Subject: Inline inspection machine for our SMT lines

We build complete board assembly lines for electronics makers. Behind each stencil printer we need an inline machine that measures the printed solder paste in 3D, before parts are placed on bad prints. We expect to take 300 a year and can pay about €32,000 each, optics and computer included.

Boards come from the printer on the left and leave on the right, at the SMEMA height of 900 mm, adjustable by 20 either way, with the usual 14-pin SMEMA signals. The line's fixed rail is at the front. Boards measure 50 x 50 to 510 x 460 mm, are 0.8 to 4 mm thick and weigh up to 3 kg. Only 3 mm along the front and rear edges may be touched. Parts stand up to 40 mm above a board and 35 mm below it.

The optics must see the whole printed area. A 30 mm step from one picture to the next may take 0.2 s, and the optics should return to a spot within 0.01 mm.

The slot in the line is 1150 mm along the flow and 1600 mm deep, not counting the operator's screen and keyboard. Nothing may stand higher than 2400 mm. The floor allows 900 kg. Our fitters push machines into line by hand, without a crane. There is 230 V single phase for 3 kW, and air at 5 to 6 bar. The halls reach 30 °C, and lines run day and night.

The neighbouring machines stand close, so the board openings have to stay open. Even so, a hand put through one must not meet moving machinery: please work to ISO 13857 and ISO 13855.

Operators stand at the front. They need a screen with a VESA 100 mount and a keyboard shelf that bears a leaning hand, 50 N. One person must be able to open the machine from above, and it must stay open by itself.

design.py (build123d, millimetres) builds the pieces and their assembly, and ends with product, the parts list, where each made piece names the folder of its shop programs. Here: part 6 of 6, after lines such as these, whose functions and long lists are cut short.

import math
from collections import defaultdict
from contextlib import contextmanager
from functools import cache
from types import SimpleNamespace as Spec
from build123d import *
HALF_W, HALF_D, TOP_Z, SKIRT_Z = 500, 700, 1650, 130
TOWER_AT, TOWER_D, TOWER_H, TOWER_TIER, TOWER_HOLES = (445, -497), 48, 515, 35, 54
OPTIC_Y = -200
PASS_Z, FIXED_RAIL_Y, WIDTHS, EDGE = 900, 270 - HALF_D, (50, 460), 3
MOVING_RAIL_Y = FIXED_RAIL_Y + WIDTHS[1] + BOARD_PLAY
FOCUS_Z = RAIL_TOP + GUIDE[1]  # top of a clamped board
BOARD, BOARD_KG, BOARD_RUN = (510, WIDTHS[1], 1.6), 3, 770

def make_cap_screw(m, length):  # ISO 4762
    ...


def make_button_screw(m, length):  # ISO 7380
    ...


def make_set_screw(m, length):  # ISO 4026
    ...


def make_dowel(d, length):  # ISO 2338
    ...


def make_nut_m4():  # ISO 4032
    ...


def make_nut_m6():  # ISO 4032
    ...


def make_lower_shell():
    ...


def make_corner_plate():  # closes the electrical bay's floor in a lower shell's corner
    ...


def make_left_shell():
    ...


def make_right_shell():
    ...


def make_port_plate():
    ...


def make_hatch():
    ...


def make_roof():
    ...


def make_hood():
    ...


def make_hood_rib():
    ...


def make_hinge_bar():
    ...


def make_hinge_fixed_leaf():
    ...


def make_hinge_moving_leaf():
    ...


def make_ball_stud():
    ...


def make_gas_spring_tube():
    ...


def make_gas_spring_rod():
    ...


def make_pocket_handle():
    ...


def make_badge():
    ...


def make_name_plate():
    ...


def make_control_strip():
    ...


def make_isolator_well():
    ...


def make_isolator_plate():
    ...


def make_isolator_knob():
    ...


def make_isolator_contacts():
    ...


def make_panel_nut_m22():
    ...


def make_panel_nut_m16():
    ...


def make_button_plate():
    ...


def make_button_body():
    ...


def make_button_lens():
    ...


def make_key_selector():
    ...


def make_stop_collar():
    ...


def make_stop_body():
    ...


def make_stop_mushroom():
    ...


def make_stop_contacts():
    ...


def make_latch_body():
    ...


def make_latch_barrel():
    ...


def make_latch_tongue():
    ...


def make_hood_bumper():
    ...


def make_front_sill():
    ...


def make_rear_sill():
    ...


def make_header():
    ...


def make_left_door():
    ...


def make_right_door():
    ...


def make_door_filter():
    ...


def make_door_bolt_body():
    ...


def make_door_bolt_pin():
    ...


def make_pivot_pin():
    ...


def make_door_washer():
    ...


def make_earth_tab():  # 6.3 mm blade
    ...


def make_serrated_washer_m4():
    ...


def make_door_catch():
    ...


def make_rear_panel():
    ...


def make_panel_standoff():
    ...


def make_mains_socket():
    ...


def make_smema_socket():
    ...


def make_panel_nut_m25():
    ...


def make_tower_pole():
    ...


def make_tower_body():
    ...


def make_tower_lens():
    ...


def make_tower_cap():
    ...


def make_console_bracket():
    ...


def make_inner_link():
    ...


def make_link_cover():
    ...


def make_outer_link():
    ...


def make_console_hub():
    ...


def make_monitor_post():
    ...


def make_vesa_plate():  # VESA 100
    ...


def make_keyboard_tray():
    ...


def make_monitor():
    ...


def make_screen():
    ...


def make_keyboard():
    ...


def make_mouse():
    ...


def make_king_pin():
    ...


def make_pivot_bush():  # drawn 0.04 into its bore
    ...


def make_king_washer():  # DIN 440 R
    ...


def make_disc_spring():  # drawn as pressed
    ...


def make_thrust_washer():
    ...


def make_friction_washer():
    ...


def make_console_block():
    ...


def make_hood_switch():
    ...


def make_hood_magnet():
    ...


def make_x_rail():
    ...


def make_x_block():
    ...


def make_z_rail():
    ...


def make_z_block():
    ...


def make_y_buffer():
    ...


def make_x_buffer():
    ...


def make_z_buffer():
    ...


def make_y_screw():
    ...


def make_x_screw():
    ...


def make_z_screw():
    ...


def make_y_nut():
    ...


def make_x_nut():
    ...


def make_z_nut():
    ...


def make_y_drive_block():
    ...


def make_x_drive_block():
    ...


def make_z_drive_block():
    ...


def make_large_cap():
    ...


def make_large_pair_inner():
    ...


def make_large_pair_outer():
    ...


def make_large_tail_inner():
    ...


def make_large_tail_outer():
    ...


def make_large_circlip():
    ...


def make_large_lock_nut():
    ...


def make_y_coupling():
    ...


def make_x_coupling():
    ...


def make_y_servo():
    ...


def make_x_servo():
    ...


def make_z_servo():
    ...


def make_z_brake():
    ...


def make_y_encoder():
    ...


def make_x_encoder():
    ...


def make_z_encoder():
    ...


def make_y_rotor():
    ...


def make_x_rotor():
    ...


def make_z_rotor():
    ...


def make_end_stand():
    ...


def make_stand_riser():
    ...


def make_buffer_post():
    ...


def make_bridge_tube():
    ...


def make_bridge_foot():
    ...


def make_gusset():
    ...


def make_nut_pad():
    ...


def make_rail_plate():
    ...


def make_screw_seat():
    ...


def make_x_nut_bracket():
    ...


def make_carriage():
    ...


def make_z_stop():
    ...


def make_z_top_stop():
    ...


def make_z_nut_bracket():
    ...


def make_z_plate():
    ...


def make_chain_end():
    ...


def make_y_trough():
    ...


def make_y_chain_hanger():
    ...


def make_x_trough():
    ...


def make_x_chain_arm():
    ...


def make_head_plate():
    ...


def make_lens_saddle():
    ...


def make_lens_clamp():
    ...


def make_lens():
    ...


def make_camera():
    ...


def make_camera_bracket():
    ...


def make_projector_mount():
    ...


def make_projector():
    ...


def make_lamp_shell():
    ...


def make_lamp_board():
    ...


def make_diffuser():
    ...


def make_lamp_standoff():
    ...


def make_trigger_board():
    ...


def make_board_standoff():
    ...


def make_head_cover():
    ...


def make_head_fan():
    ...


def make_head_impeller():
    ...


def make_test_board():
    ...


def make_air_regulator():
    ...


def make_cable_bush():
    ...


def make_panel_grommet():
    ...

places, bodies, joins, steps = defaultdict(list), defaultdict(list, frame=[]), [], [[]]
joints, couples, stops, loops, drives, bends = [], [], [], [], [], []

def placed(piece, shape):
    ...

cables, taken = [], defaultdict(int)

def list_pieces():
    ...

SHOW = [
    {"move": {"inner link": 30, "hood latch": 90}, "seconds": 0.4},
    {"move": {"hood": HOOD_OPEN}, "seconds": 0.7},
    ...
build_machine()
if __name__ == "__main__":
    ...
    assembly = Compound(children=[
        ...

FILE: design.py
        *placed("Cap screw M6x35", make_cap_screw(6, 35)),  # Cap screw M6x35
        *placed("Stand riser", make_stand_riser()),  # Stand riser
        *placed("Buffer post", make_buffer_post()),  # Buffer post
        *placed("Bridge tube", make_bridge_tube()),  # Bridge tube
        *placed("Bridge foot", make_bridge_foot()),  # Bridge foot
        *placed("Gusset", make_gusset()),  # Gusset
        *placed("Nut pad", make_nut_pad()),  # Nut pad
        *placed("Rail plate", make_rail_plate()),  # Rail plate
        *placed("Screw seat", make_screw_seat()),  # Screw seat
        *placed("Y buffer", make_y_buffer()),  # Y buffer
        *placed("Cable bush", make_cable_bush()),  # Cable bush
        *placed("Y screw", make_y_screw()),  # Y screw
        *placed("Y nut", make_y_nut()),  # Y nut
        *placed("Y drive block", make_y_drive_block()),  # Y drive block
        *placed("Large pair outer", make_large_pair_outer()),  # Large pair outer
        *placed("Large pair inner", make_large_pair_inner()),  # Large pair inner
        *placed("Large cap", make_large_cap()),  # Large cap
        *placed("Dowel 6x30", make_dowel(6, 30)),  # Dowel 6x30
        *placed("Large lock nut", make_large_lock_nut()),  # Large lock nut
        *placed("End stand", make_end_stand()),  # End stand
        *placed("Dowel 4x30", make_dowel(4, 30)),  # Dowel 4x30
        *placed("Cap screw M6x80", make_cap_screw(6, 80)),  # Cap screw M6x80
        *placed("Large tail outer", make_large_tail_outer()),  # Large tail outer
        *placed("Large tail inner", make_large_tail_inner()),  # Large tail inner
        *placed("Large circlip", make_large_circlip()),  # Large circlip
        *placed("Y coupling", make_y_coupling()),  # Y coupling
        *placed("Y servo", make_y_servo()),  # Y servo
        *placed("Y encoder", make_y_encoder()),  # Y encoder
        *placed("Y rotor", make_y_rotor()),  # Y rotor
        *placed("Cap screw M5x16", make_cap_screw(5, 16)),  # Cap screw M5x16
        *placed("X block", make_x_block()),  # X block
        *placed("X rail", make_x_rail()),  # X rail
        *placed("Carriage", make_carriage()),  # Carriage
        *placed("X nut bracket", make_x_nut_bracket()),  # X nut bracket
        *placed("X screw", make_x_screw()),  # X screw
        *placed("X nut", make_x_nut()),  # X nut
        *placed("X drive block", make_x_drive_block()),  # X drive block
        *placed("X buffer", make_x_buffer()),  # X buffer
        *placed("X coupling", make_x_coupling()),  # X coupling
        *placed("Cap screw M4x12", make_cap_screw(4, 12)),  # Cap screw M4x12
        *placed("X servo", make_x_servo()),  # X servo
        *placed("X encoder", make_x_encoder()),  # X encoder
        *placed("X rotor", make_x_rotor()),  # X rotor
        *placed("Z rail", make_z_rail()),  # Z rail
        *placed("Z block", make_z_block()),  # Z block
        *placed("Z drive block", make_z_drive_block()),  # Z drive block
        *placed("Z nut bracket", make_z_nut_bracket()),  # Z nut bracket
        *placed("Z screw", make_z_screw()),  # Z screw
        *placed("Z nut", make_z_nut()),  # Z nut
        *placed("Z servo", make_z_servo()),  # Z servo
        *placed("Z brake", make_z_brake()),  # Z brake
        *placed("Z encoder", make_z_encoder()),  # Z encoder
        *placed("Z rotor", make_z_rotor()),  # Z rotor
        *placed("Z stop", make_z_stop()),  # Z stop
        *placed("Z buffer", make_z_buffer()),  # Z buffer
        *placed("Z top stop", make_z_top_stop()),  # Z top stop
        *placed("Cap screw M4x35", make_cap_screw(4, 35)),  # Cap screw M4x35
        *placed("Z plate", make_z_plate()),  # Z plate
        *placed("Head plate", make_head_plate()),  # Head plate
        *placed("Lens saddle", make_lens_saddle()),  # Lens saddle
        *placed("Lens", make_lens()),  # Lens
        *placed("Lens clamp", make_lens_clamp()),  # Lens clamp
        *placed("Cap screw M5x40", make_cap_screw(5, 40)),  # Cap screw M5x40
        *placed("Camera", make_camera()),  # Camera
        *placed("Camera bracket", make_camera_bracket()),  # Camera bracket
        *placed("Cap screw M4x40", make_cap_screw(4, 40)),  # Cap screw M4x40
        *placed("Dowel 4x20", make_dowel(4, 20)),  # Dowel 4x20
        *placed("Projector mount", make_projector_mount()),  # Projector mount
        *placed("Projector", make_projector()),  # Projector
        *placed("Cap screw M4x50", make_cap_screw(4, 50)),  # Cap screw M4x50
        *placed("Lamp shell", make_lamp_shell()),  # Lamp shell
        *placed("Lamp board", make_lamp_board()),  # Lamp board
        *placed("Lamp standoff", make_lamp_standoff()),  # Lamp standoff
        *placed("Diffuser", make_diffuser()),  # Diffuser
        *placed("Button screw M3x6", make_button_screw(3, 6)),  # Button screw M3x6
        *placed("Board standoff", make_board_standoff()),  # Board standoff
        *placed("Trigger board", make_trigger_board()),  # Trigger board
        *placed("Cap screw M3x6", make_cap_screw(3, 6)),  # Cap screw M3x6
        *placed("Cap screw M6x20", make_cap_screw(6, 20)),  # Cap screw M6x20
        *placed("Head cover", make_head_cover()),  # Head cover
        *placed("Head fan", make_head_fan()),  # Head fan
        *placed("Head impeller", make_head_impeller()),  # Head impeller
        *placed("Button screw M4x25", make_button_screw(4, 25)),  # Button screw M4x25
        *placed("Nut M4", make_nut_m4()),  # Nut M4
        *placed("Y trough", make_y_trough()),  # Y trough
        *placed("Chain end", make_chain_end()),  # Chain end
        *placed("Cap screw M4x25", make_cap_screw(4, 25)),  # Cap screw M4x25
        *placed("Cap screw M5x10", make_cap_screw(5, 10)),  # Cap screw M5x10
        *placed("Y chain hanger", make_y_chain_hanger()),  # Y chain hanger
        *placed("X trough", make_x_trough()),  # X trough
        *placed("X chain arm", make_x_chain_arm()),  # X chain arm
        *placed("Lower shell", make_lower_shell()),  # Lower shell
        *placed("Corner plate", make_corner_plate()),  # Corner plate
        *placed("Serrated washer M4", make_serrated_washer_m4()),  # Serrated washer M4
        *placed("White screw M4x8", make_button_screw(4, 8)),  # White screw M4x8
        *placed("Left shell", make_left_shell()),  # Left shell
        *placed("Port plate", make_port_plate()),  # Port plate
        *placed("Hatch", make_hatch()),  # Hatch
        *placed("Right shell", make_right_shell()),  # Right shell
        *placed("White screw M4x30", make_button_screw(4, 30)),  # White screw M4x30
        *placed("Panel grommet", make_panel_grommet()),  # Panel grommet
        *placed("Air regulator", make_air_regulator()),  # Air regulator
        *placed("Console block", make_console_block()),  # Console block
        *placed("Cap screw M8x40", make_cap_screw(8, 40)),  # Cap screw M8x40
        *placed("Hood switch", make_hood_switch()),  # Hood switch
        *placed("Front sill", make_front_sill()),  # Front sill
        *placed("Pivot pin", make_pivot_pin()),  # Pivot pin

        *placed("Door catch", make_door_catch()),  # Door catch
        *placed("Door washer", make_door_washer()),  # Door washer
        *placed("Right door", make_right_door()),  # Right door
        *placed("Earth tab", make_earth_tab()),  # Earth tab
        *placed("Door filter", make_door_filter()),  # Door filter
        *placed("Latch body", make_latch_body()),  # Latch body
        *placed("Latch barrel", make_latch_barrel()),  # Latch barrel
        *placed("Panel nut M22", make_panel_nut_m22()),  # Panel nut M22
        *placed("Latch tongue", make_latch_tongue()),  # Latch tongue
        *placed("Left door", make_left_door()),  # Left door
        *placed("Door bolt body", make_door_bolt_body()),  # Door bolt body
        *placed("Door bolt pin", make_door_bolt_pin()),  # Door bolt pin
        *placed("Name plate", make_name_plate()),  # Name plate
        *placed("Header", make_header()),  # Header
        *placed("Rear sill", make_rear_sill()),  # Rear sill
        *placed("Mains socket", make_mains_socket()),  # Mains socket
        *placed("Panel nut M25", make_panel_nut_m25()),  # Panel nut M25
        *placed("SMEMA socket", make_smema_socket()),  # SMEMA socket
        *placed("Control strip", make_control_strip()),  # Control strip
        *placed("Isolator well", make_isolator_well()),  # Isolator well
        *placed("Isolator plate", make_isolator_plate()),  # Isolator plate
        *placed("Isolator knob", make_isolator_knob()),  # Isolator knob
        *placed("Isolator contacts", make_isolator_contacts()),  # Isolator contacts
        *placed("Button plate", make_button_plate()),  # Button plate
        *placed("Selector body", make_button_body()),  # Selector body
        *placed("Key selector", make_key_selector()),  # Key selector
        *placed("Panel nut M16", make_panel_nut_m16()),  # Panel nut M16
        *placed("Start body", make_button_body()),  # Start body
        *placed("Start lens", make_button_lens()),  # Start lens
        *placed("Reset body", make_button_body()),  # Reset body
        *placed("Reset lens", make_button_lens()),  # Reset lens
        *placed("Stop collar", make_stop_collar()),  # Stop collar
        *placed("Stop body", make_stop_body()),  # Stop body
        *placed("Stop mushroom", make_stop_mushroom()),  # Stop mushroom
        *placed("Stop contacts", make_stop_contacts()),  # Stop contacts
        *placed("Hood bumper", make_hood_bumper()),  # Hood bumper
        *placed("Button screw M5x12", make_button_screw(5, 12)),  # Button screw M5x12
        *placed("Roof", make_roof()),  # Roof
        *placed("Hood", make_hood()),  # Hood
        *placed("Hood rib", make_hood_rib()),  # Hood rib
        *placed("Hinge bar", make_hinge_bar()),  # Hinge bar
        *placed("Pocket handle", make_pocket_handle()),  # Pocket handle
        *placed("Badge", make_badge()),  # Badge
        *placed("Hood magnet", make_hood_magnet()),  # Hood magnet
        *placed("Hinge fixed leaf", make_hinge_fixed_leaf()),  # Hinge fixed leaf
        *placed("Hinge moving leaf", make_hinge_moving_leaf()),  # Hinge moving leaf
        *placed("Gas spring tube", make_gas_spring_tube()),  # Gas spring tube
        *placed("Gas spring rod", make_gas_spring_rod()),  # Gas spring rod
        *placed("Ball stud", make_ball_stud()),  # Ball stud
        *placed("Nut M6", make_nut_m6()),  # Nut M6
        *placed("Panel standoff", make_panel_standoff()),  # Panel standoff
        *placed("Rear panel", make_rear_panel()),  # Rear panel
        *placed("Green lamp", make_tower_lens()),  # Green lamp
        *placed("Amber lamp", make_tower_lens()),  # Amber lamp
        *placed("Red lamp", make_tower_lens()),  # Red lamp
        *placed("Tower cap", make_tower_cap()),  # Tower cap
        *placed("Tower pole", make_tower_pole()),  # Tower pole
        *placed("Tower body", make_tower_body()),  # Tower body
        *placed("Console bracket", make_console_bracket()),  # Console bracket
        *placed("King pin", make_king_pin()),  # King pin
        *placed("Dowel 8x20", make_dowel(8, 20)),  # Dowel 8x20
        *placed("Friction washer", make_friction_washer()),  # Friction washer
        *placed("Inner link", make_inner_link()),  # Inner link
        *placed("Pivot bush", make_pivot_bush()),  # Pivot bush
        *placed("Link cover", make_link_cover()),  # Link cover
        *placed("Button screw M4x12", make_button_screw(4, 12)),  # Button screw M4x12
        *placed("Thrust washer", make_thrust_washer()),  # Thrust washer
        *placed("Disc spring", make_disc_spring()),  # Disc spring
        *placed("King washer", make_king_washer()),  # King washer
        *placed("Button screw M8x16", make_button_screw(8, 16)),  # Button screw M8x16
        *placed("Outer link", make_outer_link()),  # Outer link
        *placed("Set screw M5x20", make_set_screw(5, 20)),  # Set screw M5x20
        *placed("Console hub", make_console_hub()),  # Console hub
        *placed("Monitor post", make_monitor_post()),  # Monitor post
        *placed("Keyboard tray", make_keyboard_tray()),  # Keyboard tray
        *placed("VESA plate", make_vesa_plate()),  # VESA plate
        *placed("Cap screw M5x25", make_cap_screw(5, 25)),  # Cap screw M5x25
        *placed("Monitor", make_monitor()),  # Monitor
        *placed("Screen", make_screen()),  # Screen
        *placed("Keyboard", make_keyboard()),  # Keyboard
        *placed("Mouse", make_mouse()),  # Mouse
        *placed("Test board", make_test_board()),  # Test board
    ])
    product = {
        "name": "Inline 3D solder paste inspection machine",
        "yearly": 300,
        "pieces": list_pieces(),
        "bodies": bodies,
        "joins": joins,
        "joints": joints,
        "couples": couples,
        "stops": stops,
        "loops": loops,
        "drives": drives,
        "bends": bends,
        "tolerances": {"together": [["Conveyor base", "Deck"]]},  # the two bases are set parallel and bolted, then their dowel holes are reamed with the deck's
        "tools": [{"on": "Lens-1", "at": [0, OPTIC_Y, FOCUS_Z], "payload_kg": 0}]  # the head carries nothing; the two clamps lift the board
        + [{"on": f"Clamp blade-{k}", "at": [0, y, PASS_Z], "payload_kg": BOARD_KG / 2} for k, y in enumerate((FIXED_RAIL_Y + EDGE, MOVING_RAIL_Y - EDGE), 1)],
        "carries": [{"on": ["Clamp blade-1", "Clamp blade-2"], "newtons": 10 * BOARD_KG}, {"on": ["Keyboard tray-1"], "newtons": 50}],
        # Rails: 230 V 16 A from the mains socket through the isolator, breaker and filter to the terminal row, which feeds the computer, the monitor and both supplies;
        #   230 V 13 A through contactors 1 and 2 in series to the three servo drives' power stages;
        #   24 V 10 A from supply 1, never dropped, for the bus IO, safety relay, the three servo drives' control, sensors, light grids, Z brake and head;
        #   24 V 10 A from supply 2 for the fans and, through both contactors, the stepper drivers; air at 6 bar from the regulator through the dump valve to the valve block.
        # Y motor (4.5 A, 13.5 A peak) and encoder: Y servo drive, through the rear grommet. X motor (2.8 A, 8.4 A peak) and encoder: X servo drive, through the Y chain.
        # Z motor (1.1 A, 3.3 A peak), its brake (0.3 A, in the motor's lead) and encoder: Z servo drive, through both chains. The drives and the bus IO are chained to the computer.
        # Front belt, rear belt and width motors (2 to 2.8 A): stepper drivers 1, 2 and 3, stepped by the bus IO. Clamps: valve block, switched by the bus IO.
        # The middle board sensor, 110 right of centre, sees a board's leading end; both belts then take it on by half its length less 110 (back, if it is shorter than 220),
        #   so that every length lies midway between the clamp cylinders and the blades stay level.
        # Limit and home sensors, board sensors, reed switches, pressure switch, start button, tower, SMEMA sockets and the safety relay's state: bus IO.
        # Emergency stop, hood switch, key selector, start and reset buttons: safety relay. On a stop it drops the dump valve, which vents the clamps, and has the servo drives brake (safe stop 1);
        #   0.2 s later it takes their torque off, lets the Z brake fall in and drops both contactors, whose mirror contacts come back in the coils' leads.
        # Light grids: each sender has 24 V from the bus IO; each receiver has 24 V from the safety relay, and gives it two safety outputs in the same lead. They are never muted for a board.
        #   While a beam is broken, the relay has the servo drives brake at peak torque on a monitored ramp and hold still (safe stop 2; as Y is always held to a safely limited speed of 800 mm/s, the gantry stands within 54 ms of the break),
        #   and takes the supply off the bus IO's outputs for the width motor and the clamps. The belts run on, so a board passes while the gantry waits.
        # Set-up, by the key selector: with the hood open or a beam broken the relay lets things move only while the start button is held, and the servo drives keep a safely limited speed of 250 mm/s.
        # Camera: Camera Link to the computer. Projectors, lamp board, camera trigger and head fan: trigger board, fed from supply 1 and commanded by the computer over RS-485, both through the chains.
        # Earth: from the mains socket straight to its own stud on the frame, and on to the terminal row; from the frame's other studs by wire to the doors, hood, control strip and rear sill;
        "cables": cables,
        "order": steps[0],
        "show": SHOW,
        "spec": {"size": [None, None, TOP_Z + TOWER_H], "grams": 775000, "volts": 230, "watts": 3000, "mates": [["VESA plate-1", "VESA 100"]]},
    }
